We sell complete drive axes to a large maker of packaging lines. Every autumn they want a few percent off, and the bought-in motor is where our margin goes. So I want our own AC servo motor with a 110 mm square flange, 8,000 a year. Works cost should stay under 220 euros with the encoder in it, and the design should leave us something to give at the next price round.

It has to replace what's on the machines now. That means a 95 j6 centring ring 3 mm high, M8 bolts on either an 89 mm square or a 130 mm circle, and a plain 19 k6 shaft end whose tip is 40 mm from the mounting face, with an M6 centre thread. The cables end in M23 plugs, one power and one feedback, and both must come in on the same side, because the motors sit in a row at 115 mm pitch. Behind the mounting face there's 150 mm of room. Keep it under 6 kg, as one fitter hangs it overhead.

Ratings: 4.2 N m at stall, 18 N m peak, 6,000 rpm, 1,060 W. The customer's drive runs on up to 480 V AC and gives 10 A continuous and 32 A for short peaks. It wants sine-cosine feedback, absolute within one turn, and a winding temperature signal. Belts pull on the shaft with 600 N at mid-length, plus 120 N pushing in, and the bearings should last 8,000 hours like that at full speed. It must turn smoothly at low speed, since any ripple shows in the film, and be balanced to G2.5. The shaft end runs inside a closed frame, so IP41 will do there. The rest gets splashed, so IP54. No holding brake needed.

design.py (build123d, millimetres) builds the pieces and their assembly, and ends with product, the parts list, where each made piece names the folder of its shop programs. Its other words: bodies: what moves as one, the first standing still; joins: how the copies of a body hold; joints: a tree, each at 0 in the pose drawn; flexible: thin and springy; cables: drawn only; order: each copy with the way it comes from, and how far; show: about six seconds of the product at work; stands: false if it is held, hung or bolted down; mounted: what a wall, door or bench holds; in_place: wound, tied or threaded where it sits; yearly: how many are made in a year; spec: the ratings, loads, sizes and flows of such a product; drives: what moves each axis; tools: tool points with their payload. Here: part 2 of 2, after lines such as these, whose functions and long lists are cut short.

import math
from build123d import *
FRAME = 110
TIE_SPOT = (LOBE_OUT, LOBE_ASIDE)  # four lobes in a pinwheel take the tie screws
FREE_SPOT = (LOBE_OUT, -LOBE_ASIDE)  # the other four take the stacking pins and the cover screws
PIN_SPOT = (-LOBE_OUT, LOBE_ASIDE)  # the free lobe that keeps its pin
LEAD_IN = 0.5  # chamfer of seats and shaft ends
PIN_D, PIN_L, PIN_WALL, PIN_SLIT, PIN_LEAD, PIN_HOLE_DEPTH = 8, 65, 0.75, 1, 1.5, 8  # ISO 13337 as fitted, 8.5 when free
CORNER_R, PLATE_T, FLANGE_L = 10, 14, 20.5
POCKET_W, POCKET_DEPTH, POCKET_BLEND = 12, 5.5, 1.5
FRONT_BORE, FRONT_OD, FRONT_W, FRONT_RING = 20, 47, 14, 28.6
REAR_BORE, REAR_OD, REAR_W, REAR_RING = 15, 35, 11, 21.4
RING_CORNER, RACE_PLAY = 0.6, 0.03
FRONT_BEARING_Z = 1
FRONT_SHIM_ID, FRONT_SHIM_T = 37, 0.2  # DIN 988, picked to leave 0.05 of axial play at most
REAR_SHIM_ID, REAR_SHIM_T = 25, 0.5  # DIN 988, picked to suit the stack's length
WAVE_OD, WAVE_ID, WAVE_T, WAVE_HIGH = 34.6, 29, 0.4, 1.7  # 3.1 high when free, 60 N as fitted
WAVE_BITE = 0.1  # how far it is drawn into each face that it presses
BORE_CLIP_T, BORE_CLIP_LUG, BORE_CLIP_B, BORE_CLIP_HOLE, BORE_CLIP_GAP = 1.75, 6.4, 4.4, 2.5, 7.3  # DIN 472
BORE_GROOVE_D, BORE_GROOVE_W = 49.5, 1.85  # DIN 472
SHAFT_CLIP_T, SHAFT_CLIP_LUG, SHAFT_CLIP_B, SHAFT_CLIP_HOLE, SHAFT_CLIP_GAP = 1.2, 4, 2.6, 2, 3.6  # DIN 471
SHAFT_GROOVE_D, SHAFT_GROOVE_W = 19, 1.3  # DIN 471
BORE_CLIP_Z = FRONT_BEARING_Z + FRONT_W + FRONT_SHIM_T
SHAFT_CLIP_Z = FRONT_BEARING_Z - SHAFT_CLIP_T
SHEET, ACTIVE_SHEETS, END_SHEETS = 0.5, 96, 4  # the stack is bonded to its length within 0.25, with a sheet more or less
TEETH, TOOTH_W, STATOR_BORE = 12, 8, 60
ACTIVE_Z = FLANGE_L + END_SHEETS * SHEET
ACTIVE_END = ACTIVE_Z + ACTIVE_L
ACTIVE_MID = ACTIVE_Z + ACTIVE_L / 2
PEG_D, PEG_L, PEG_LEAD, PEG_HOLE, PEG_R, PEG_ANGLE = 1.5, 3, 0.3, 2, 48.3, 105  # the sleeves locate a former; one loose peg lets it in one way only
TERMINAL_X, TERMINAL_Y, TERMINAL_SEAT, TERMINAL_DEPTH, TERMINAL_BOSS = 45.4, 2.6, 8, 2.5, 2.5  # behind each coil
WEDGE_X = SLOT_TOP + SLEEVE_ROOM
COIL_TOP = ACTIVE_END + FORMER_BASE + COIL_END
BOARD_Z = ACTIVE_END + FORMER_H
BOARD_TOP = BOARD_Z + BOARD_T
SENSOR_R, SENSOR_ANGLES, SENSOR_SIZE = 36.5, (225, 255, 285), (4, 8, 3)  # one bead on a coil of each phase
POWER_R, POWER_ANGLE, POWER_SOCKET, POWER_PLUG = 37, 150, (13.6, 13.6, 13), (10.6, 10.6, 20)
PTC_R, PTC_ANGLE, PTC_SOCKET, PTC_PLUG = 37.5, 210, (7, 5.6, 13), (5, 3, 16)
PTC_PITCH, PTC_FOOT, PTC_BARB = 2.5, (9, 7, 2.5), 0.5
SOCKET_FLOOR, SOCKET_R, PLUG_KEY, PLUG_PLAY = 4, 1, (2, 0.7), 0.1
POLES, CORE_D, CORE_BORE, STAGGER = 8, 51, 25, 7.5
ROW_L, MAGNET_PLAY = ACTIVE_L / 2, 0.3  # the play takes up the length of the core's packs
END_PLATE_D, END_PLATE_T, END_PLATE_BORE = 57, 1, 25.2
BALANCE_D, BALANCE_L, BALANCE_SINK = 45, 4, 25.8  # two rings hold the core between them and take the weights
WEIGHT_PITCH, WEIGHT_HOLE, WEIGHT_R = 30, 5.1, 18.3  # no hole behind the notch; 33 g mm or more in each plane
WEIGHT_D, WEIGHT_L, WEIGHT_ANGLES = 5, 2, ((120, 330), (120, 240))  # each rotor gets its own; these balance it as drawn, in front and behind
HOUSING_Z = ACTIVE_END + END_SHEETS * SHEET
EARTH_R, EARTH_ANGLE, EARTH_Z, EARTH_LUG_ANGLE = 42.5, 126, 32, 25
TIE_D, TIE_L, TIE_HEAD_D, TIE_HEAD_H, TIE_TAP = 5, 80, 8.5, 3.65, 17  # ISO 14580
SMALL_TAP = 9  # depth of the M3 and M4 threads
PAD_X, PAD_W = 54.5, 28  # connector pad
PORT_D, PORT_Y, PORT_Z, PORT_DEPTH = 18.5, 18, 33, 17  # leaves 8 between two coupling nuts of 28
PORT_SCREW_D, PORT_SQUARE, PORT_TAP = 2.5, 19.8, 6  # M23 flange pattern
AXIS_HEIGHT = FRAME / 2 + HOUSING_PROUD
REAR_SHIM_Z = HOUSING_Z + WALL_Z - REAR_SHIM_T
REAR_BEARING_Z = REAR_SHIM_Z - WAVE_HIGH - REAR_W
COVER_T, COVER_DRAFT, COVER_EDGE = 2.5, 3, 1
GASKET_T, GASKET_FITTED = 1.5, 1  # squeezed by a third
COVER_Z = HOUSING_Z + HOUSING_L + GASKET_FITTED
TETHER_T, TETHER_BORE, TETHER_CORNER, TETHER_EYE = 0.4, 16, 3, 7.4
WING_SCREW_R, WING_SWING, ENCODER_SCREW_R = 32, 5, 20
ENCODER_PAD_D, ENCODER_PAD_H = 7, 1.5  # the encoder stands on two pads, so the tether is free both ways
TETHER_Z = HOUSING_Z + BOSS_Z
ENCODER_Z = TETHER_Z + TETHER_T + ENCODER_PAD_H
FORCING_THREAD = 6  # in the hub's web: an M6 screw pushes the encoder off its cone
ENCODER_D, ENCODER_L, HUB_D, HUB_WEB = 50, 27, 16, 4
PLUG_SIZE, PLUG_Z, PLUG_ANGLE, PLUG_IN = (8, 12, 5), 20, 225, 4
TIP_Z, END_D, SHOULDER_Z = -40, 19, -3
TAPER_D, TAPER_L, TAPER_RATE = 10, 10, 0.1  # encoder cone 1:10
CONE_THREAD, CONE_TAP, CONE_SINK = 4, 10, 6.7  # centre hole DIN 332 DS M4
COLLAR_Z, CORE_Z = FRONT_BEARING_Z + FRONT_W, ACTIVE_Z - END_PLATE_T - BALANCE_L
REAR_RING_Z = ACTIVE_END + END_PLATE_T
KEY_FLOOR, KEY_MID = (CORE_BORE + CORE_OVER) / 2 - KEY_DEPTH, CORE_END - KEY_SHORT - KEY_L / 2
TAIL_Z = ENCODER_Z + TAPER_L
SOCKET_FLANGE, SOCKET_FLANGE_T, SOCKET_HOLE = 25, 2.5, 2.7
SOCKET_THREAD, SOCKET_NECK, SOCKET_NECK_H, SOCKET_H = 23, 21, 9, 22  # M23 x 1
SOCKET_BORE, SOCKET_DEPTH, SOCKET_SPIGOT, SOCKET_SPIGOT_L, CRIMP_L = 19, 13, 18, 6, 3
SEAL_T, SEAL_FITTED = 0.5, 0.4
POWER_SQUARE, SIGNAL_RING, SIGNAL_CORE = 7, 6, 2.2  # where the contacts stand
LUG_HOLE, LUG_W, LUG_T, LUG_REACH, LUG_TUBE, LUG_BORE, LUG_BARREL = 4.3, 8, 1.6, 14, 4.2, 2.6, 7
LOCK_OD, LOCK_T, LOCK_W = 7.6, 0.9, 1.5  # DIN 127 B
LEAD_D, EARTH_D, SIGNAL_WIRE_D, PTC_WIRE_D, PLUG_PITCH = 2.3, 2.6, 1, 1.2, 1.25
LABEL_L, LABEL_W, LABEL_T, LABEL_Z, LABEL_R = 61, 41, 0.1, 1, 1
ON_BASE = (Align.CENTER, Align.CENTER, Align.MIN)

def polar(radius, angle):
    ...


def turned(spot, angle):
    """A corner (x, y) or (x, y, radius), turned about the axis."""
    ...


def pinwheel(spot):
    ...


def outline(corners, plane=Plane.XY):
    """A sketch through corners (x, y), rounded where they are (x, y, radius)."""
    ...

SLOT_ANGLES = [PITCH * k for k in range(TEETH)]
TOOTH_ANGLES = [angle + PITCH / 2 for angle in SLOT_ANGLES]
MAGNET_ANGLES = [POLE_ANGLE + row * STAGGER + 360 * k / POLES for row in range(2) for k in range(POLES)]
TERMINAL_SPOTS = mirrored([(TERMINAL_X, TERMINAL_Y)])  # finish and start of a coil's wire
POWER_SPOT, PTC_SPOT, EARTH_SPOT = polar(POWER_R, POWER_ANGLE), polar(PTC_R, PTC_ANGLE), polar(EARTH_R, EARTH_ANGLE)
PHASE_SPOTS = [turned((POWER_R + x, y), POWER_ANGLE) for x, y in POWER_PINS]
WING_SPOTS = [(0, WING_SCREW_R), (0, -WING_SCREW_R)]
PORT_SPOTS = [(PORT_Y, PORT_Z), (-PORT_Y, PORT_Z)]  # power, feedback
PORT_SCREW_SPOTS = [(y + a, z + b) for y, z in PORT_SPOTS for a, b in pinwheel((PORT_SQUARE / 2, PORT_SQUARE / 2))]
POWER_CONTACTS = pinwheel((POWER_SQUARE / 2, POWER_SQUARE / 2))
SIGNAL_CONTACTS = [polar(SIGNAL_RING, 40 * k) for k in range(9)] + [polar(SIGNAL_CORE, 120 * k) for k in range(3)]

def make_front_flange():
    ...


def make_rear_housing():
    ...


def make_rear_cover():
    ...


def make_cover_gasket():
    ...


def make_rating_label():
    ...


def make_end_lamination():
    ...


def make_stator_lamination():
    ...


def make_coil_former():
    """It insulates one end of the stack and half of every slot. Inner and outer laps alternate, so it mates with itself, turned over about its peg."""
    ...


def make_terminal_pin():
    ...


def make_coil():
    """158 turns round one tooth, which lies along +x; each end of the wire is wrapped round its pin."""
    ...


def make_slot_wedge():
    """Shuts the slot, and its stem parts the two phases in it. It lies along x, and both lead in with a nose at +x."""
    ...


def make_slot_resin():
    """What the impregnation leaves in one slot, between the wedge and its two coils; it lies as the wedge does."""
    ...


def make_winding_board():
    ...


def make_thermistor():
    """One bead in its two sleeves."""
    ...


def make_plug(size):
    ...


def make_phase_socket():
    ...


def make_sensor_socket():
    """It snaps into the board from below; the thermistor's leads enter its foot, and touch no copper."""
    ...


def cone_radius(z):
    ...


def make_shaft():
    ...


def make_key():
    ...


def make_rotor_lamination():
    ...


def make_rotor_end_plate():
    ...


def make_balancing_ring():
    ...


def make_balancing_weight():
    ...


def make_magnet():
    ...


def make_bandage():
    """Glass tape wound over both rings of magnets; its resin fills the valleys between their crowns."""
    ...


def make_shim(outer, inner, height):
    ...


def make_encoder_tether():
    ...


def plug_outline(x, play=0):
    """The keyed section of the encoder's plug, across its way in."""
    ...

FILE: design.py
def make_encoder_body():
    socket = Location((0, 0, PLUG_Z), (0, 0, PLUG_ANGLE))
    _, width, height = PLUG_SIZE
    with BuildPart() as body:
        Cylinder(ENCODER_D / 2, ENCODER_L, align=ON_BASE)
        chamfer(body.edges().filter_by(GeomType.CIRCLE), 2 * LEAD_IN)
        with Locations(socket * Pos(ENCODER_D / 2 - PLUG_IN / 2, 0, 0)):
            Box(2 * PLUG_IN, width + 3, height + 4)
        extrude(socket * plug_outline(ENCODER_D / 2 - PLUG_IN / 2, PLUG_PLAY), amount=PLUG_IN, mode=Mode.SUBTRACT)
        Hole(HUB_D / 2 + 0.05)
        with Locations(Location((0, 0, -ENCODER_PAD_H), (180, 0, 0))):
            with PolarLocations(ENCODER_SCREW_R, 2):
                Cylinder(ENCODER_PAD_D / 2, ENCODER_PAD_H, align=(Align.CENTER, Align.CENTER, Align.MAX))
                Hole(3 / 2, SMALL_TAP)
    return body.part


def make_encoder_hub():
    floor = TAPER_L + LEAD_IN
    section = [
        (TAPER_D / 2, 0), (HUB_D / 2, 0), (HUB_D / 2, ENCODER_L), (CONE_THREAD, ENCODER_L), (CONE_THREAD, floor + HUB_WEB),
        (FORCING_THREAD / 2, floor + HUB_WEB), (FORCING_THREAD / 2, floor), (cone_radius(ENCODER_Z + floor), floor),
    ]
    with BuildPart() as hub:
        revolve(outline(section, Plane.XZ), Axis.Z)
    return hub.part


def make_encoder_plug():
    with BuildPart() as plug:
        extrude(plug_outline(0), amount=PLUG_SIZE[0])
    return plug.part


# ---------------------------------------------------------------- connectors and standard parts


def socket_flange():
    with BuildSketch() as shape:
        RectangleRounded(SOCKET_FLANGE, SOCKET_FLANGE, SOCKET_FLANGE_T)
        with GridLocations(PORT_SQUARE, PORT_SQUARE, 2, 2):
            Circle(SOCKET_HOLE / 2, mode=Mode.SUBTRACT)
    return shape.sketch


def make_connector(contacts, pin_d, spare=()):
    """A straight M23 receptacle with pins; each wired contact ends in a crimp barrel."""
    floor = SOCKET_H - SOCKET_DEPTH
    with BuildPart() as socket:
        extrude(socket_flange(), amount=SOCKET_FLANGE_T)
        Cylinder(SOCKET_NECK / 2, SOCKET_NECK_H, align=ON_BASE)
        with Locations((0, 0, SOCKET_NECK_H)):
            Cylinder(SOCKET_THREAD / 2, SOCKET_H - SOCKET_NECK_H, align=ON_BASE)
        chamfer(socket.edges().group_by(Axis.Z)[-1], LEAD_IN)
        with BuildSketch(Plane.XY.offset(floor)):  # the mouth, with its key and pins
            Circle(SOCKET_BORE / 2)
            with Locations((0, SOCKET_BORE / 2)):
                Rectangle(2, 2, mode=Mode.SUBTRACT)
        extrude(amount=SOCKET_DEPTH, mode=Mode.SUBTRACT)
        for spots, d in ((contacts, pin_d), (spare, 1)):
            with Locations(*[(x, y, floor) for x, y in spots]):
                if spots:
                    Cylinder(d / 2, SOCKET_DEPTH - CRIMP_L, align=ON_BASE)
        with Locations((0, 0, -SOCKET_SPIGOT_L)):
            Cylinder(SOCKET_SPIGOT / 2, SOCKET_SPIGOT_L, align=ON_BASE)
        with Locations(*[(x, y, -SOCKET_SPIGOT_L - CRIMP_L) for x, y in contacts]):
            Cylinder(0.8 * pin_d, CRIMP_L, align=ON_BASE)
    return socket.part


def make_connector_seal():
    with BuildPart() as seal:
        extrude(socket_flange(), amount=SEAL_T)
        Hole(PORT_D / 2)
    return seal.part


def make_outer_ring(outer, inner_ring, width):
    """A ball bearing's outer ring, with its two shields and the row of balls as a ring."""
    shield, land, sunk = inner_ring / 2 + RACE_PLAY, outer / 2 - (outer - inner_ring) / 4, 0.3
    section = [(shield, sunk), (land, sunk), (land, 0), (outer / 2, 0, RING_CORNER), (outer / 2, width, RING_CORNER), (land, width), (land, width - sunk), (shield, width - sunk)]
    with BuildPart() as ring:
        revolve(outline(section, Plane.XZ), Axis.Z)
        with Locations((0, 0, width / 2)):
            Torus(inner_ring / 2 + width / 6, width / 4)
    return ring.part


def make_inner_ring(outer, bore, width):
    section = [(bore / 2, 0, RING_CORNER), (outer / 2, 0), (outer / 2, width), (bore / 2, width, RING_CORNER)]
    with BuildPart() as ring:
        revolve(outline(section, Plane.XZ), Axis.Z)
        with Locations((0, 0, width / 2)):  # raceway
            Torus(outer / 2 + width / 6, width / 4 + RACE_PLAY, mode=Mode.SUBTRACT)
    return ring.part


def make_wave_washer():
    wave = (WAVE_HIGH - WAVE_T) / 2 + WAVE_BITE
    rim = lambda d: Edge.make_spline([(*polar(d / 2, a), wave + polar(wave, 3 * a)[0]) for a in range(0, 360, 10)], periodic=True)
    with BuildPart() as washer:
        extrude(Face.make_surface_from_curves(rim(WAVE_ID), rim(WAVE_OD)), amount=WAVE_T, dir=(0, 0, 1))
    return washer.part


def make_bore_circlip():
    outer = BORE_GROOVE_D / 2
    reach, across = outer - BORE_CLIP_LUG + BORE_CLIP_HOLE, BORE_CLIP_GAP / 2 + BORE_CLIP_HOLE
    turn = math.asin(across / reach)
    with BuildPart() as ring:
        with BuildSketch() as flat:
            Circle(outer + BORE_CLIP_B)
            with Locations((0, -0.2 * BORE_CLIP_B)):  # off centre: the ring thins toward its lugs
                Circle(outer - 0.8 * BORE_CLIP_B, mode=Mode.SUBTRACT)
            with Locations(Location((0, 0, 0), (0, 0, math.degrees(turn)))):
                with Locations((-BORE_CLIP_GAP / 4, -outer)):
                    Rectangle(2 * BORE_CLIP_HOLE + BORE_CLIP_GAP / 2, 2 * BORE_CLIP_LUG)
            mirror(about=Plane.YZ)
            Circle(outer, mode=Mode.INTERSECT)
            Rectangle(BORE_CLIP_GAP, 2 * outer, align=(Align.CENTER, Align.MAX), mode=Mode.SUBTRACT)
            fillet(flat.vertices(), 0.2 * BORE_CLIP_B)
            with Locations(*[(side * across, -reach * math.cos(turn)) for side in (-1, 1)]):  # for the pliers
                Circle(BORE_CLIP_HOLE / 2, mode=Mode.SUBTRACT)
        extrude(amount=BORE_CLIP_T)
    return ring.part


def make_shaft_circlip():
    inner, across = SHAFT_GROOVE_D / 2, (SHAFT_CLIP_GAP + SHAFT_CLIP_LUG) / 2
    down = math.sqrt((inner + SHAFT_CLIP_LUG - SHAFT_CLIP_HOLE) ** 2 - across**2)
    with BuildPart() as ring:
        with BuildSketch() as flat:
            with Locations((0, 0.2 * SHAFT_CLIP_B)):  # off centre: the ring thins toward its lugs
                Circle(inner + 0.8 * SHAFT_CLIP_B)
            with Locations((-across, -0.6 * inner), (across, -0.6 * inner)):
                Rectangle(SHAFT_CLIP_LUG, inner + SHAFT_CLIP_LUG, align=(Align.CENTER, Align.MAX))
            Circle(inner + SHAFT_CLIP_LUG, mode=Mode.INTERSECT)
            Circle(inner, mode=Mode.SUBTRACT)
            Rectangle(SHAFT_CLIP_GAP, inner + 2 * SHAFT_CLIP_LUG, align=(Align.CENTER, Align.MAX), mode=Mode.SUBTRACT)
            fillet(flat.vertices(), 0.15 * SHAFT_CLIP_B)
            with Locations((-across, -down), (across, -down)):  # for the pliers
                Circle(SHAFT_CLIP_HOLE / 2, mode=Mode.SUBTRACT)
        extrude(amount=SHAFT_CLIP_T)
    return ring.part


def make_screw(d, length, head_d, head_h, drive):
    """Head above z = 0, shank below; drive is "torx", "socket" or "cross"."""
    tip = 0.12 * d
    edge = {"torx": 0.4, "socket": 0.1, "cross": 0.55}[drive] * head_h
    section = [(0, -length), (d / 2 - tip, -length), (d / 2, tip - length), (d / 2, 0), (head_d / 2, 0), (head_d / 2, head_h, edge), (0, head_h)]
    with BuildPart() as screw:
        revolve(outline(section, Plane.XZ), Axis.Z)
        with BuildSketch(Plane.XY.offset(head_h)):
            if drive == "torx":
                Circle(0.45 * d)
                with PolarLocations(0.48 * d, 6):
                    Circle(0.16 * d, mode=Mode.SUBTRACT)
            elif drive == "socket":
                RegularPolygon(0.39 * d, 6, major_radius=False)
            else:
                Rectangle(0.9 * d, 0.22 * d)
                Rectangle(0.22 * d, 0.9 * d)
        extrude(amount=-0.55 * head_h, mode=Mode.SUBTRACT)
    return screw.part


def make_cover_screw():
    """ISO 10642 M3 x 10, its head flush with z = 0."""
    d, length, head_d, tip = 3, 10, 6.72, 0.3
    section = [(0, -length), (d / 2 - tip, -length), (d / 2, tip - length), (d / 2, (d - head_d) / 2), (head_d / 2, 0), (0, 0)]
    with BuildPart() as screw:
        revolve(outline(section, Plane.XZ), Axis.Z)
        with BuildSketch():
            RegularPolygon(d / 3, 6, major_radius=False)
        extrude(amount=-0.44 * d, mode=Mode.SUBTRACT)
    return screw.part


def make_stack_pin():
    """A slotted spring pin: it clocks both castings, and its grip in the rear housing earths every sheet of the stack."""
    outer, inner = PIN_D / 2, PIN_D / 2 - PIN_WALL
    nose = outer - PIN_WALL / 2
    section = [(inner, 0), (nose, 0), (outer, PIN_LEAD), (outer, PIN_L - PIN_LEAD), (nose, PIN_L), (inner, PIN_L)]
    with BuildPart() as pin:
        revolve(outline(section, Plane.XZ), Axis.Z)
        Box(PIN_D, PIN_SLIT, PIN_L, align=(Align.MIN, Align.CENTER, Align.MIN), mode=Mode.SUBTRACT)
    return pin.part


def make_earth_lug():
    with BuildPart() as lug:
        with BuildSketch():
            Circle(LUG_W / 2)
            Rectangle(LUG_REACH - LUG_BARREL + LEAD_IN, LUG_TUBE, align=(Align.MIN, Align.CENTER))
            Circle(LUG_HOLE / 2, mode=Mode.SUBTRACT)
        extrude(amount=LUG_T)
        with BuildSketch(Plane.YZ.offset(LUG_REACH)):
            with Locations((0, LUG_TUBE / 2 + 0.1)):
                Circle(LUG_TUBE / 2)
                Circle(LUG_BORE / 2, mode=Mode.SUBTRACT)
        extrude(amount=-LUG_BARREL)
    return lug.part


def make_lock_washer():
    with BuildPart() as washer:
        Cylinder(LOCK_OD / 2, LOCK_T, align=ON_BASE)
        Hole(LOCK_OD / 2 - LOCK_W)
        with Locations(Location((LOCK_OD / 2, 0, LOCK_T / 2), (30, 0, 0))):  # the slanting split
            Box(LOCK_OD / 2, 0.2 * LOCK_W, 4 * LOCK_T, mode=Mode.SUBTRACT)
    return washer.part


# ---------------------------------------------------------------- assembly

MOTOR = Plane(origin=(0, 0, AXIS_HEIGHT), x_dir=(0, 1, 0), z_dir=(1, 0, 0))
FORWARD = Rotation(180, 0, 0)  # turns a piece's z toward the shaft end
LENGTHWISE = Plane(origin=(0, 0, 0), x_dir=(0, 0, 1), z_dir=(1, 0, 0)).location  # lays a piece's x along the shaft, with its z outward


def at(z, spot=(0, 0), angle=0):
    """A place z behind the mounting face, at spot, turned about its own axis."""
    return MOTOR.location * Location((*spot, z), (0, 0, angle))


def on_pad(spot, lift):
    """A place on the connector pad, with z pointing out of the housing."""
    return at(HOUSING_Z) * Plane.YZ.offset(PAD_X + lift).location * Pos(*spot)


if __name__ == "__main__":
    end_sheet, stator_sheet, rotor_sheet = make_end_lamination(), make_stator_lamination(), make_rotor_lamination()
    former, coil, wedge, resin = make_coil_former(), make_coil(), make_slot_wedge(), make_slot_resin()
    end_plate, magnet, seal = make_rotor_end_plate(), make_magnet(), make_connector_seal()
    tie_screw, cover_screw = make_screw(TIE_D, TIE_L, TIE_HEAD_D, TIE_HEAD_H, "torx"), make_cover_screw()
    tether_screw, port_screw = make_screw(3, 6, 5.6, 2.4, "cross"), make_screw(PORT_SCREW_D, 8, 4.5, 2.5, "socket")
    terminal, bead, ring, weight = make_terminal_pin(), make_thermistor(), make_balancing_ring(), make_balancing_weight()
    boss_top = HOUSING_Z + EARTH_Z
    assembly = Compound(children=[
        at(0) * make_front_flange(),  # Front flange-1
        at(HOUSING_Z) * make_rear_housing(),  # Rear housing-1
        at(COVER_Z) * make_rear_cover(),  # Rear cover-1
        at(COVER_Z - (GASKET_FITTED + GASKET_T) / 2) * make_cover_gasket(),  # Cover gasket-1
        *[at(z + k * SHEET) * end_sheet for z in (FLANGE_L, ACTIVE_END) for k in range(END_SHEETS)],  # End lamination
        *[at(ACTIVE_Z + k * SHEET) * stator_sheet for k in range(ACTIVE_SHEETS)],  # Stator lamination
        at(ACTIVE_Z, angle=2 * PEG_ANGLE) * FORWARD * former,  # Coil former-1
        at(ACTIVE_END) * former,  # Coil former-2
        *[at(ACTIVE_END + TERMINAL_SEAT - TERMINAL_DEPTH, turned(spot, a)) * terminal for a in TOOTH_ANGLES for spot in TERMINAL_SPOTS],  # Terminal pin
        *[at(ACTIVE_MID, angle=a) * coil for a in TOOTH_ANGLES],  # Coil
        *[at(ACTIVE_MID, polar(WEDGE_X, a), a) * LENGTHWISE * wedge for a in SLOT_ANGLES],  # Slot wedge
        *[at(ACTIVE_MID, polar(WEDGE_X, a), a) * LENGTHWISE * resin for a in SLOT_ANGLES],  # Slot resin
        *[at(COIL_TOP, polar(SENSOR_R, a), a) * bead for a in SENSOR_ANGLES],  # Thermistor
        at(BOARD_Z) * make_winding_board(),  # Winding board-1
        at(BOARD_TOP, POWER_SPOT, POWER_ANGLE) * make_phase_socket(),  # Phase socket-1
        at(BOARD_TOP + SOCKET_FLOOR, POWER_SPOT, POWER_ANGLE) * make_plug(POWER_PLUG),  # Phase plug-1
        at(BOARD_TOP, PTC_SPOT, PTC_ANGLE) * make_sensor_socket(),  # Sensor socket-1
        at(BOARD_TOP + SOCKET_FLOOR, PTC_SPOT, PTC_ANGLE) * make_plug(PTC_PLUG),  # Sensor plug-1
        at(0) * make_shaft(),  # Shaft-1
        at(KEY_MID, (KEY_FLOOR, 0)) * LENGTHWISE * make_key(),  # Core key-1
        *[at(z) * end_plate for z in (ACTIVE_Z - END_PLATE_T, ACTIVE_END)],  # Rotor end plate
        *[at(z) * ring for z in (CORE_Z, REAR_RING_Z)],  # Balancing ring
        *[at(z, polar(WEIGHT_R, a)) * weight for z, pair in zip((CORE_Z + BALANCE_L - WEIGHT_L, REAR_RING_Z), WEIGHT_ANGLES) for a in pair],  # Balancing weight
        *[at(ACTIVE_Z + k * SHEET) * rotor_sheet for k in range(ACTIVE_SHEETS // 2)],  # Rotor lamination
        *[at(ACTIVE_MID + (k + 1) * SHEET) * FORWARD * rotor_sheet for k in range(ACTIVE_SHEETS // 2)],  # Rotor lamination
        *[at(ACTIVE_Z + k // POLES * ROW_L + MAGNET_PLAY / 2, angle=a) * magnet for k, a in enumerate(MAGNET_ANGLES)],  # Magnet
        at(ACTIVE_Z) * make_bandage(),  # Bandage-1
        at(FRONT_BEARING_Z) * make_outer_ring(FRONT_OD, FRONT_RING, FRONT_W),  # Front bearing outer ring-1
        at(FRONT_BEARING_Z) * make_inner_ring(FRONT_RING, FRONT_BORE, FRONT_W),  # Front bearing inner ring-1
        at(REAR_BEARING_Z) * make_outer_ring(REAR_OD, REAR_RING, REAR_W),  # Rear bearing outer ring-1
        at(REAR_BEARING_Z) * make_inner_ring(REAR_RING, REAR_BORE, REAR_W),  # Rear bearing inner ring-1
        at(COLLAR_Z) * make_shim(FRONT_OD - 0.2, FRONT_SHIM_ID, FRONT_SHIM_T),  # Front shim-1
        at(BORE_CLIP_Z) * make_bore_circlip(),  # Bore circlip-1
        at(SHAFT_CLIP_Z, angle=180) * make_shaft_circlip(),  # Shaft circlip-1
        at(REAR_SHIM_Z - WAVE_HIGH - WAVE_BITE) * make_wave_washer(),  # Wave washer-1
        at(REAR_SHIM_Z) * make_shim(REAR_OD - 0.4, REAR_SHIM_ID, REAR_SHIM_T),  # Rear shim-1
        at(ACTIVE_MID - PIN_L / 2, PIN_SPOT) * make_stack_pin(),  # Stack pin-1
        *[at(POCKET_DEPTH, spot) * FORWARD * tie_screw for spot in pinwheel(TIE_SPOT)],  # Tie screw
        at(ENCODER_Z) * make_encoder_body(),  # Encoder body-1
        at(ENCODER_Z) * make_encoder_hub(),  # Encoder hub-1
        at(TAIL_Z + LEAD_IN + HUB_WEB) * make_screw(CONE_THREAD, 12, 7, 4, "socket"),  # Encoder screw-1
        at(ENCODER_Z + PLUG_Z, polar((ENCODER_D - PLUG_IN) / 2, PLUG_ANGLE), PLUG_ANGLE) * make_encoder_plug(),  # Encoder plug-1
        at(TETHER_Z) * make_encoder_tether(),  # Encoder tether-1
        *[at(TETHER_Z, polar(ENCODER_SCREW_R, a)) * FORWARD * tether_screw for a in (0, 180)],  # Tether screw
        *[at(TETHER_Z + TETHER_T, spot) * tether_screw for spot in WING_SPOTS],  # Tether screw
        at(boss_top, EARTH_SPOT, EARTH_LUG_ANGLE) * make_earth_lug(),  # Earth lug-1
        at(boss_top + LUG_T, EARTH_SPOT) * make_lock_washer(),  # Lock washer-1
        at(boss_top + LUG_T + LOCK_T, EARTH_SPOT) * make_screw(4, 10, 8, 3.1, "cross"),  # Earth screw-1
        *[on_pad(spot, (SEAL_FITTED - SEAL_T) / 2) * seal for spot in PORT_SPOTS],  # Connector seal
        on_pad(PORT_SPOTS[0], SEAL_FITTED) * make_connector(POWER_CONTACTS, 2, pinwheel((SIGNAL_RING, 0))),  # Power connector-1
        on_pad(PORT_SPOTS[1], SEAL_FITTED) * make_connector(SIGNAL_CONTACTS, 1),  # Feedback connector-1
        *[on_pad(spot, SEAL_FITTED + SOCKET_FLANGE_T) * port_screw for spot in PORT_SCREW_SPOTS],  # Connector screw
        *[at(COVER_Z + COVER_T, spot) * cover_screw for spot in pinwheel(FREE_SPOT)],  # Cover screw
        at(LABEL_Z + LABEL_L / 2, (-FRAME / 2, 0)) * Rotation(0, -90, 0) * make_rating_label(),  # Rating label-1
    ])


def copies(name, count, first=1):
    return [f"{name}-{k}" for k in range(first, first + count)]


def one_by_one(names, way, travel):
    return [{"put": [name], "from": way, "travel": travel} for name in names]


def wound(names):
    return [{"put": [name], "in_place": "wound"} for name in names]


def lead(d, colour, *points):
    """A wire on the frame through points (x, y, z, direction), in the motor's own axes."""
    return {"d": d, "finish": f"{colour} plastic", "through": [["frame", [z, x, y + AXIS_HEIGHT], [way[2], way[0], way[1]]] for x, y, z, way in points]}


REAR, FRONT, SIDE = [1, 0, 0], [-1, 0, 0], [0, 1, 0]
BACK, OUT = (0, 0, 1), (1, 0, 0)
CRIMP_X = PAD_X + SEAL_FITTED - SOCKET_SPIGOT_L - CRIMP_L
PORTS_Z = HOUSING_Z + PORT_Z
STACK = copies("End lamination", END_SHEETS) + copies("Stator lamination", ACTIVE_SHEETS) + copies("End lamination", END_SHEETS, END_SHEETS + 1)
CORE_SHEETS = copies("Rotor lamination", ACTIVE_SHEETS)
PACKS = {"front pack": CORE_SHEETS[:ACTIVE_SHEETS // 2], "rear pack": CORE_SHEETS[ACTIVE_SHEETS // 2:]}
BALANCING_RINGS, WEIGHTS = copies("Balancing ring", 2), copies("Balancing weight", 4)
CORE = ["Core key-1", *CORE_SHEETS, *copies("Rotor end plate", 2), *BALANCING_RINGS, *WEIGHTS]
TERMINALS, BEADS = copies("Terminal pin", 2 * TEETH), copies("Thermistor", len(SENSOR_ANGLES))
COILS, WEDGES, RESINS, MAGNETS = copies("Coil", TEETH), copies("Slot wedge", TEETH), copies("Slot resin", TEETH), copies("Magnet", 2 * POLES)
ENCODER_WIRES = ["red", "blue", "white", "brown", "#e8a0b4", "black", "grey", "green"]  # two each for supply, sine, cosine and data
ENCODER = "sine-cosine motor encoder, 1024 periods, absolute single-turn with serial channel, 7 to 12 V, 80 mA, cone 1:10 with M6 forcing thread"


def phase_lead(colour, pole, contact, level):
    """From its pole of the plug, in an arch and round the encoder, to its contact; the three lie one behind the other."""
    top, (x, y), away = BOARD_TOP + SOCKET_FLOOR + POWER_PLUG[2], PHASE_SPOTS[pole], polar(1, 35)
    rise = 10 + 2.5 * level
    end_y, end_z = PORT_Y + contact[0], PORTS_Z + contact[1]
    way = [(x + rise * away[0], y + rise * away[1], top + rise, (*away, 0)), (0, 39, top + rise, OUT), (23, end_y + 11, (top + rise + end_z) / 2 + 1, (0.7, -0.7, -0.4))]
    return lead(LEAD_D, colour, (x, y, top, BACK), *way, (CRIMP_X, end_y, end_z, OUT))


def bead_leads():
    """The three beads in series, from the foot of their socket and back to it; each stop is (radius, angle, how far along)."""
    end, foot, (first, second, third) = SENSOR_SIZE[1] / 2, PTC_FOOT[1] / 2, SENSOR_ANGLES
    inner, outer, lane = SENSOR_R - SENSOR_SIZE[0] / 4, SENSOR_R + SENSOR_SIZE[0] / 4, SENSOR_R - SENSOR_SIZE[0] / 2 - 0.75 * PTC_WIRE_D
    runs = [
        [(PTC_R + PTC_PITCH / 2, PTC_ANGLE, foot), (outer, first, -end)],
        [(outer, first, end), (outer, second, -end)],
        [(outer, second, end), (outer, third, -end)],
        [(PTC_R - PTC_PITCH, PTC_ANGLE, foot), (lane, first, 0), (lane, second, 0), (inner, third, -end)],
    ]
    z = BOARD_Z - PTC_FOOT[2] + PTC_WIRE_D / 2
    return [lead(PTC_WIRE_D, "black", *[(*turned((r, along), a), z, (*polar(1, a + 90), 0)) for r, a, along in run]) for run in runs]


def sensor_lead(side, contact):
    """From its pole of the plug, beside the encoder's leads, to its contact."""
    top, z = BOARD_TOP + SOCKET_FLOOR + PTC_PLUG[2], PORTS_Z + contact[1]
    start, aside = polar(PTC_R + side * PTC_PITCH / 2, PTC_ANGLE), side * PTC_PITCH / 2
    way = [(*polar(PTC_R + aside, PTC_ANGLE + 10), top + 6, (*polar(1, PTC_ANGLE + 90), 0)), (0, -40 - aside, top + 3, OUT), (28 + aside, -26 - aside, z, (0.8, 0.6, 0))]
    return lead(SIGNAL_WIRE_D, "white", (*start, top, BACK), *way, (CRIMP_X, contact[0] - PORT_Y, z, OUT))


def earth_lead(contact):
    """Round the outside of the tether's screw, which leaves that free for a driver."""
    along, high = (*polar(1, EARTH_LUG_ANGLE), 0), HOUSING_Z + EARTH_Z + LUG_TUBE / 2
    start = [a + LUG_REACH * b for a, b in zip(EARTH_SPOT, along)]
    y, z = PORT_Y + contact[0], PORTS_Z + contact[1]
    way = [(3, 43, high - 1, (1, -0.1, -0.1)), (25, 31, z, (0.7, -0.7, 0))]
    return lead(EARTH_D, "green", (*start, high, along), *way, (CRIMP_X, y, z, OUT))


def encoder_lead(pole, contact):
    """From its pole of the plug, in one bundle with the others round the encoder, to its contact."""
    z, aside = ENCODER_Z + PLUG_Z, (pole - (len(ENCODER_WIRES) - 1) / 2) * PLUG_PITCH
    start = (*turned(((ENCODER_D - PLUG_IN) / 2 + PLUG_SIZE[0], aside), PLUG_ANGLE), z, (*polar(1, PLUG_ANGLE), 0))
    u, v = polar(1.4 * SIGNAL_WIRE_D, 360 * pole / len(ENCODER_WIRES))
    bundle = [(-14, u - 41, z + v, (1, -0.3, 0)), (12, u - 39, z + v - 3, (1, 0.5, -0.2)), (28 - u, u - 24, PORTS_Z + v + 4, (0.7, 0.6, -0.3))]
    return lead(SIGNAL_WIRE_D, ENCODER_WIRES[pole], start, *bundle, (CRIMP_X, contact[0] - PORT_Y, PORTS_Z + contact[1], OUT))


product = {
    "name": "AC servo motor, 110 mm flange",
    "yearly": 8000,

    "pieces": {
        # The flange's mounting face and centring ring are masked and stay bright; it has one finish here
        "Front flange": {"folder": "front_flange", "material": "aluminium A380", "finish": "black paint"},
        "Rear housing": {"folder": "rear_housing", "material": "aluminium A380", "finish": "black paint"},
        "Rear cover": {"folder": "rear_cover", "material": "aluminium A380", "finish": "black paint"},
        "Cover gasket": {"folder": "cover_gasket", "material": "foam", "finish": "black rubber"},  # closed-cell nitrile
        "Rating label": {"folder": "rating_label", "material": "PET", "finish": "white plastic", "flexible": True},
        # Only the stack's outside is painted, as one, after it is bonded; each sheet has that step and finish here
        "End lamination": {"folder": "end_lamination", "material": "electrical steel M400-50A", "finish": "black paint"},
        "Stator lamination": {"folder": "stator_lamination", "material": "electrical steel M400-50A", "finish": "black paint"},
        "Slot wedge": {"folder": "slot_wedge", "material": "PPS-GF40", "finish": "#c9b48a plastic"},
        "Coil former": {"folder": "coil_former", "material": "PPS-GF40", "finish": "#c9b48a plastic"},
        "Winding board": {"folder": "winding_board", "material": "FR4", "finish": "green plastic"},
        "Shaft": {"folder": "shaft", "material": "steel C45", "finish": "bright steel"},
        "Rotor lamination": {"folder": "rotor_lamination", "material": "electrical steel M400-50A", "finish": "steel"},
        "Rotor end plate": {"folder": "rotor_end_plate", "material": "stainless steel 304", "finish": "stainless steel"},
        "Balancing ring": {"folder": "balancing_ring", "material": "sintered steel", "finish": "steel"},
        "Encoder tether": {"folder": "encoder_tether", "material": "stainless spring steel 301", "finish": "stainless steel", "flexible": True},
        # Wire and tape are bought on reels and wound in place; each winding is drawn as one solid
        "Coil": {"bought": "enamelled copper winding wire 0.5 mm, grade 2, class 180, 23 m for 158 turns", "material": "copper", "finish": "copper", "grams": 41},
        # The resin also soaks the coils, and fills the sleeves' laps and their gap to the iron; only what stands beside each wedge is drawn
        "Slot resin": {"bought": "impregnating resin, polyesterimide, class H, trickled and cured at 140 C", "material": "polyester resin", "finish": "#b9792b plastic", "grams": 0.6},
        "Magnet": {"bought": "NdFeB arc magnet N38UH, crowned, 19.3 x 3.5 x 23.7, nickel plated", "material": "NdFeB", "finish": "nickel", "grams": 9.7},
        "Bandage": {"bought": "glass fibre banding tape 10 x 0.15 mm, resin impregnated, class H", "material": "glass fibre", "finish": "#d8d2b0 plastic", "grams": 18},
        "Core key": {"bought": "parallel key DIN6885 A 4 x 4 x 45, steel C45", "material": "steel C45", "finish": "bright steel", "grams": 5.5},
        "Balancing weight": {"bought": "balancing slug, brass, 5 across, 1 to 4 long", "material": "brass", "finish": "brass", "grams": 0.33},
        "Terminal pin": {"bought": "coil former terminal pin 1 x 10, tinned bronze, barbed", "material": "phosphor bronze", "finish": "tin", "grams": 0.07},
        # Beads and leads have two insulations, for protective separation from the winding (IEC 61800-5-1)
        "Thermistor": {"bought": "bead of a triple PTC thermistor 140 C, DIN 44082, reinforced insulation, tested at 4 kV, with leads", "material": "ceramic", "finish": "blue plastic", "grams": 0.2},
        "Phase socket": {"bought": "board header, 2 x 2 poles at 5.7 mm, three loaded, keyed, 600 V, 23 A, 155 C", "material": "PPS-GF40", "finish": "black plastic", "grams": 3},
        "Phase plug": {"bought": "crimp plug, 2 x 2 poles at 5.7 mm, three loaded, keyed, with friction lock, 600 V, 23 A, 155 C", "material": "PPS-GF40", "finish": "black plastic", "grams": 3.5},
        "Sensor socket": {"bought": "snap-in crimp socket, 2 poles at 2.5 mm, keyed, side entry, 1 A, 155 C", "material": "PA46", "finish": "white plastic", "grams": 0.7},
        "Sensor plug": {"bought": "crimp plug, 2 poles at 2.5 mm, keyed, with friction lock, 1 A, 155 C", "material": "PA46", "finish": "white plastic", "grams": 0.3},
        # Both bearings are 2Z, C3, with grease for 150 C; the balls are drawn as a ring
        "Front bearing outer ring": {"bought": "BEARING 6204"},
        "Front bearing inner ring": {"bought": "BEARING 6204"},
        "Rear bearing outer ring": {"bought": "BEARING 6202"},
        "Rear bearing inner ring": {"bought": "BEARING 6202"},
        "Front shim": {"bought": "shim ring 37 x 47 x 0.2, steel, DIN 988", "material": "steel strip, cold rolled", "finish": "steel", "grams": 1},
        "Rear shim": {"bought": "shim ring 25 x 35 x 0.5, steel, DIN 988", "material": "steel strip, cold rolled", "finish": "steel", "grams": 1.85},
        "Bore circlip": {"bought": "bore circlip DIN 472 47 x 1.75, groove 49.5 x 1.85", "material": "spring steel", "finish": "blackened spring steel", "grams": 6.5},
        "Shaft circlip": {"bought": "shaft circlip DIN 471 20 x 1.2, groove 19 x 1.3", "material": "spring steel", "finish": "blackened spring steel", "grams": 1.3},
        "Wave washer": {"bought": "wave spring washer for bearing 6202, 34.6 x 29 x 0.4, free height 3.1, 60 N at 1.7", "material": "spring steel", "finish": "bright steel", "grams": 0.9, "flexible": True},
        "Stack pin": {"bought": "slotted spring pin ISO 13337 8 x 65, light duty, zinc plated", "material": "spring steel", "finish": "zinc steel", "grams": 8.2},
        "Tie screw": {"bought": "Torx cheese head screw M5 x 80, head to ISO 14580, 8.8, zinc plated, with locking patch", "material": "zinc steel", "finish": "zinc steel", "grams": 13,
                      "threads": [{"male": True, "d": TIE_D, "pitch": 0.8, "from": [0, 0, 38 - TIE_L], "to": [0, 0, -TIE_L]}]},
        "Encoder body": {"bought": ENCODER, "material": "aluminium", "finish": "aluminium", "grams": 75,
                         "threads": [{"male": False, "d": 3, "pitch": 0.5, "from": [x, 0, -ENCODER_PAD_H], "to": [x, 0, SMALL_TAP - ENCODER_PAD_H]} for x in (ENCODER_SCREW_R, -ENCODER_SCREW_R)]},
        "Encoder hub": {"bought": ENCODER, "material": "stainless steel", "finish": "stainless steel", "grams": 25,
                        "threads": [{"male": False, "d": FORCING_THREAD, "pitch": 1, "from": [0, 0, TAPER_L + LEAD_IN + HUB_WEB], "to": [0, 0, TAPER_L + LEAD_IN]}]},
        "Encoder plug": {"bought": "crimp plug, 8 poles, 1.25 mm pitch, keyed, with friction lock, 1 A", "material": "PA6", "finish": "white plastic", "grams": 0.6},
        # Encoder, tether, connector and cover screws have a locking patch, DIN 267-28, which their names leave out
        "Encoder screw": {"bought": "ISO4762 M4x12"},
        "Tether screw": {"bought": "ISO7045 M3x6"},
        "Earth lug": {"bought": "bare ring terminal 2.5 mm2, M4", "material": "copper, tinned", "finish": "tin", "grams": 1.2},
        "Lock washer": {"bought": "spring lock washer M4, DIN 127 B, 4.1 x 7.6 x 0.9", "material": "zinc steel", "finish": "zinc steel", "grams": 0.2},
        "Earth screw": {"bought": "ISO7045 M4x10"},
        "Power connector": {"bought": "M23 power connector, flange receptacle, 8 pins, 630 V, 30 A, IP67", "material": "zinc", "finish": "nickel", "grams": 50},
        "Feedback connector": {"bought": "M23 signal connector, flange receptacle, 12 pins, 160 V, 7 A, IP67", "material": "zinc", "finish": "nickel", "grams": 45},
        "Connector seal": {"bought": "flat seal for M23 flange receptacle, 25 x 25 x 0.5", "material": "rubber FKM", "finish": "black rubber", "grams": 0.3},
        "Connector screw": {"bought": "ISO4762 M2.5x8"},
        "Cover screw": {"bought": "ISO10642 M3x10"},
    },
    "bodies": {
        "frame": ["Front flange-1"],
        "rotor": ["Shaft-1", *CORE, *MAGNETS, "Bandage-1", "Front bearing inner ring-1", "Rear bearing inner ring-1", "Shaft circlip-1", "Encoder hub-1", "Encoder screw-1"],
    },
    "joins": [
        *[[a, b, "glue"] for sheets in (STACK, *PACKS.values()) for a, b in zip(sheets, sheets[1:])],  # bonding varnish
        *[[resin, piece, "glue"] for k, resin in enumerate(RESINS) for piece in (WEDGES[k], COILS[k], COILS[k - 1])],
        *[[coil, former, "glue"] for coil in COILS for former in copies("Coil former", 2)],  # the same resin bonds coils and formers to all that they touch
        ["Coil former-1", "Stator lamination-1", "glue"],
        ["Coil former-2", f"Stator lamination-{ACTIVE_SHEETS}", "glue"],
        *[[pin, "Coil former-2", "press"] for pin in TERMINALS],
        *[[pin, piece, "solder"] for k, pin in enumerate(TERMINALS) for piece in (COILS[k // 2], "Winding board-1")],
        *[[bead, COILS[TOOTH_ANGLES.index(angle)], "glue"] for bead, angle in zip(BEADS, SENSOR_ANGLES)],
        ["Phase socket-1", "Winding board-1", "solder"],
        ["Sensor socket-1", "Winding board-1", "snap"],
        *[[piece, "Shaft-1", "press"] for piece in ("Core key-1", *CORE_SHEETS, *BALANCING_RINGS)],
        *[[weight, BALANCING_RINGS[k // 2], "glue"] for k, weight in enumerate(WEIGHTS)],
        ["Rotor end plate-1", CORE_SHEETS[0], "glue"],  # bonded with the magnets
        ["Rotor end plate-2", CORE_SHEETS[-1], "glue"],
        *[[magnet, f"Rotor lamination-{ACTIVE_SHEETS // 4 * (1 + 2 * (k // POLES))}", "glue"] for k, magnet in enumerate(MAGNETS)],  # to the whole pack; its middle sheet is named
        *[["Bandage-1", magnet, "glue"] for magnet in MAGNETS],
        ["Front bearing inner ring-1", "Shaft-1", "press"],
        ["Rear bearing inner ring-1", "Shaft-1", "press"],
        ["Front bearing outer ring-1", "Front flange-1", "press"],
        ["Bore circlip-1", "Front flange-1", "snap"],
        ["Shaft circlip-1", "Shaft-1", "snap"],
        *[["Stack pin-1", piece, "press"] for piece in (*STACK, "Rear housing-1")],
        # Contacts and a friction lock hold each plug; the housings have play
        ["Encoder plug-1", "Encoder body-1", "press"],
        ["Phase plug-1", "Phase socket-1", "press"],
        ["Sensor plug-1", "Sensor socket-1", "press"],
        ["Rating label-1", f"Stator lamination-{ACTIVE_SHEETS // 2}", "glue"],  # to the stack and the flange; one sheet is named
    ],
    "joints": [{"name": "shaft", "type": "hinge", "on": "frame", "moves": "rotor", "at": [0, 0, AXIS_HEIGHT], "axis": [1, 0, 0]}],
    # All twelve coils drive all sixteen magnets, whose poles alternate; one of each is named
    "drives": [{"joint": "shaft", "by": ["Coil-1", "Magnet-1"], "rated": 4.2, "peak": 18, "speed": 36000, "brake": False}],
    "tools": [{"on": "Shaft-1", "at": [TIP_Z / 2, 0, AXIS_HEIGHT], "payload_kg": 60}],
    # Rails, all from the drive in its cabinet, which also has the fuses, the current limit, the stop button and safe torque off:
    #   U, V, W: up to 480 V AC, 6 A, 29 A peak; power connector, three leads of 1.5 mm2, phase plug and socket, winding board, four coils a phase in parallel, star point on the board
    #   earth: power connector, 2.5 mm2, lug on a bare boss of the rear housing; the spring pin carries it on to each sheet, and the tie screws, on bare seats, to the flange
    #   encoder: 7 to 12 V DC, 80 mA, with sine, cosine and data; feedback connector, eight leads of 0.14 mm2, encoder plug; they are twisted in pairs
    #   thermistor: 2.5 V, 1 mA, from the drive's sensor input; feedback connector, two leads, sensor plug and socket, three beads in series; 6 from all live copper on the board
    # There is no brake and no fan.
    "cables": [
        phase_lead("brown", 2, POWER_CONTACTS[2], 0),
        phase_lead("black", 1, POWER_CONTACTS[1], 1),
        phase_lead("grey", 0, POWER_CONTACTS[0], 2),
        earth_lead(POWER_CONTACTS[3]),
        *[encoder_lead(pole, contact) for pole, contact in enumerate(SIGNAL_CONTACTS[:6] + SIGNAL_CONTACTS[-2:])],
        sensor_lead(1, SIGNAL_CONTACTS[6]),
        sensor_lead(-1, SIGNAL_CONTACTS[7]),
        *bead_leads(),
    ],
    "order": [
        {"group": "board", "steps": [
            {"put": ["Winding board-1"]},
            {"put": ["Phase socket-1"], "from": REAR, "travel": 15},
            {"put": ["Sensor socket-1"], "from": FRONT, "travel": 20},
        ]},
        {"group": "stator", "steps": [
            {"put": STACK[:1]},
            *one_by_one(STACK[1:], REAR, 10),
            {"put": ["Stack pin-1"], "from": REAR, "travel": 70},
            {"put": ["Coil former-1"], "from": FRONT, "travel": 40},
            {"put": ["Coil former-2"], "from": REAR, "travel": 40},
            {"put": TERMINALS, "from": REAR, "travel": 15},
            *wound(COILS),
            {"put": WEDGES, "from": FRONT, "travel": 75},
            {"put": BEADS, "from": REAR, "travel": 15},
            {"put": ["@board"], "from": REAR, "travel": 15},
            {"put": RESINS, "in_place": "poured"},  # after the surge test, onto the warm, turning stator
        ]},
        # Each pack is stacked on pins through its holes and bonded, and goes on the shaft in one stroke
        *[{"group": pack, "steps": [{"put": sheets[:1]}, *one_by_one(sheets[1:], REAR, 10)]} for pack, sheets in PACKS.items()],
        {"group": "rotor", "steps": [
            {"put": ["Shaft-1"]},
            {"put": ["Core key-1"], "from": SIDE, "travel": 15},
            *one_by_one(["Balancing ring-1", "Rotor end plate-1", "@front pack", "@rear pack", "Rotor end plate-2", "Balancing ring-2"], REAR, 100),
            *[{"put": [magnet], "from": [0, *polar(1, angle)], "travel": 15} for magnet, angle in zip(MAGNETS, MAGNET_ANGLES)],
            *wound(["Bandage-1"]),
            # The cured rotor is balanced on its journals in two planes, to ISO 21940 G2.5 at 6000 rpm: 2.4 g mm in each
            {"put": WEIGHTS[:2], "from": FRONT, "travel": 15},
            {"put": WEIGHTS[2:], "from": REAR, "travel": 15},
            {"put": ["Rear bearing inner ring-1", "Rear bearing outer ring-1"], "from": REAR, "travel": 40},
        ]},
        {"group": "drive end", "steps": [
            {"put": ["Front flange-1"]},
            {"put": ["Front bearing inner ring-1", "Front bearing outer ring-1"], "from": REAR, "travel": 30},
            {"put": ["Front shim-1"], "from": REAR, "travel": 15},
            {"put": ["Bore circlip-1"], "from": REAR, "travel": 15},
            {"put": ["@rotor"], "from": REAR, "travel": 75},
            {"put": ["Shaft circlip-1"], "from": FRONT, "travel": 50},
        ]},
        {"group": "encoder", "steps": [
            {"put": ["Encoder body-1", "Encoder hub-1"]},
            {"put": ["Encoder tether-1"], "from": FRONT, "travel": 15},
            {"put": copies("Tether screw", 2), "from": FRONT, "travel": 15},
        ]},
        {"put": ["Rear housing-1"]},
        {"put": ["Rear shim-1"], "from": FRONT, "travel": 25},
        {"put": ["Wave washer-1"], "from": FRONT, "travel": 25},
        # Both castings get an unbroken bead of anaerobic flange sealant for 150 C on their bare stack face, inside the screw holes, just before the stack meets it
        {"put": ["@stator"], "from": FRONT, "travel": 25},
        # The magnets pull sideways, so the shaft is held between centres, the rear one reaching through the bearing wall; every fit on the way is a sliding one
        {"put": ["@drive end"], "from": FRONT, "travel": 110},
        {"put": copies("Tie screw", 4), "from": FRONT, "travel": 95},
        {"put": ["@encoder"], "from": REAR, "travel": 45},
        {"put": ["Encoder screw-1", *copies("Tether screw", 2, 3)], "from": REAR, "travel": 40},
        # Each receptacle comes with its leads crimped; their plugs and the earth lug go through the port ahead of it
        {"put": copies("Connector seal", 2), "from": SIDE, "travel": 15},
        {"put": ["Power connector-1", "Feedback connector-1"], "from": SIDE, "travel": 20},
        {"put": copies("Connector screw", 8), "from": SIDE, "travel": 35},
        *one_by_one(["Earth lug-1", "Lock washer-1", "Earth screw-1"], REAR, 40),
        {"put": ["Phase plug-1", "Sensor plug-1"], "from": REAR, "travel": 45},
        {"put": ["Encoder plug-1"], "path": [[0, *polar(PLUG_IN + 2, PLUG_ANGLE)], [25, 0, 0]]},
        *one_by_one(["Cover gasket-1", "Rear cover-1"], REAR, 15),
        {"put": copies("Cover screw", 4), "from": REAR, "travel": 20},
        {"put": ["Rating label-1"], "from": [0, -1, 0], "travel": 15},
    ],
    "show": [
        {"move": {"shaft": 90}, "seconds": 0.7},
        {"move": {"shaft": 180}, "seconds": 0.7},
        {"move": {"shaft": 1260}, "seconds": 2.3, "steady": True},
        {"move": {"shaft": 0}, "seconds": 2.3},
    ],
    "spec": {
        "size": [172, None, 110], "grams": 5000, "volts": 480, "watts": 1060, "ip": 41,
        "mates": [["Front flange-1", "PCD 130"], ["Front flange-1", "holes 89"]],
        "loads": [
            {"on": "Shaft-1", "newtons": 600, "way": [0, 0, -1], "at": [TIP_Z / 2, 0, AXIS_HEIGHT]},
            {"on": "Shaft-1", "newtons": 120, "way": [1, 0, 0], "at": [TIP_Z, 0, AXIS_HEIGHT]},
            {"joint": "shaft", "newton_metres": 18},
        ],
    },
    "stands": False,
    "mounted": ["Front flange-1"],
}
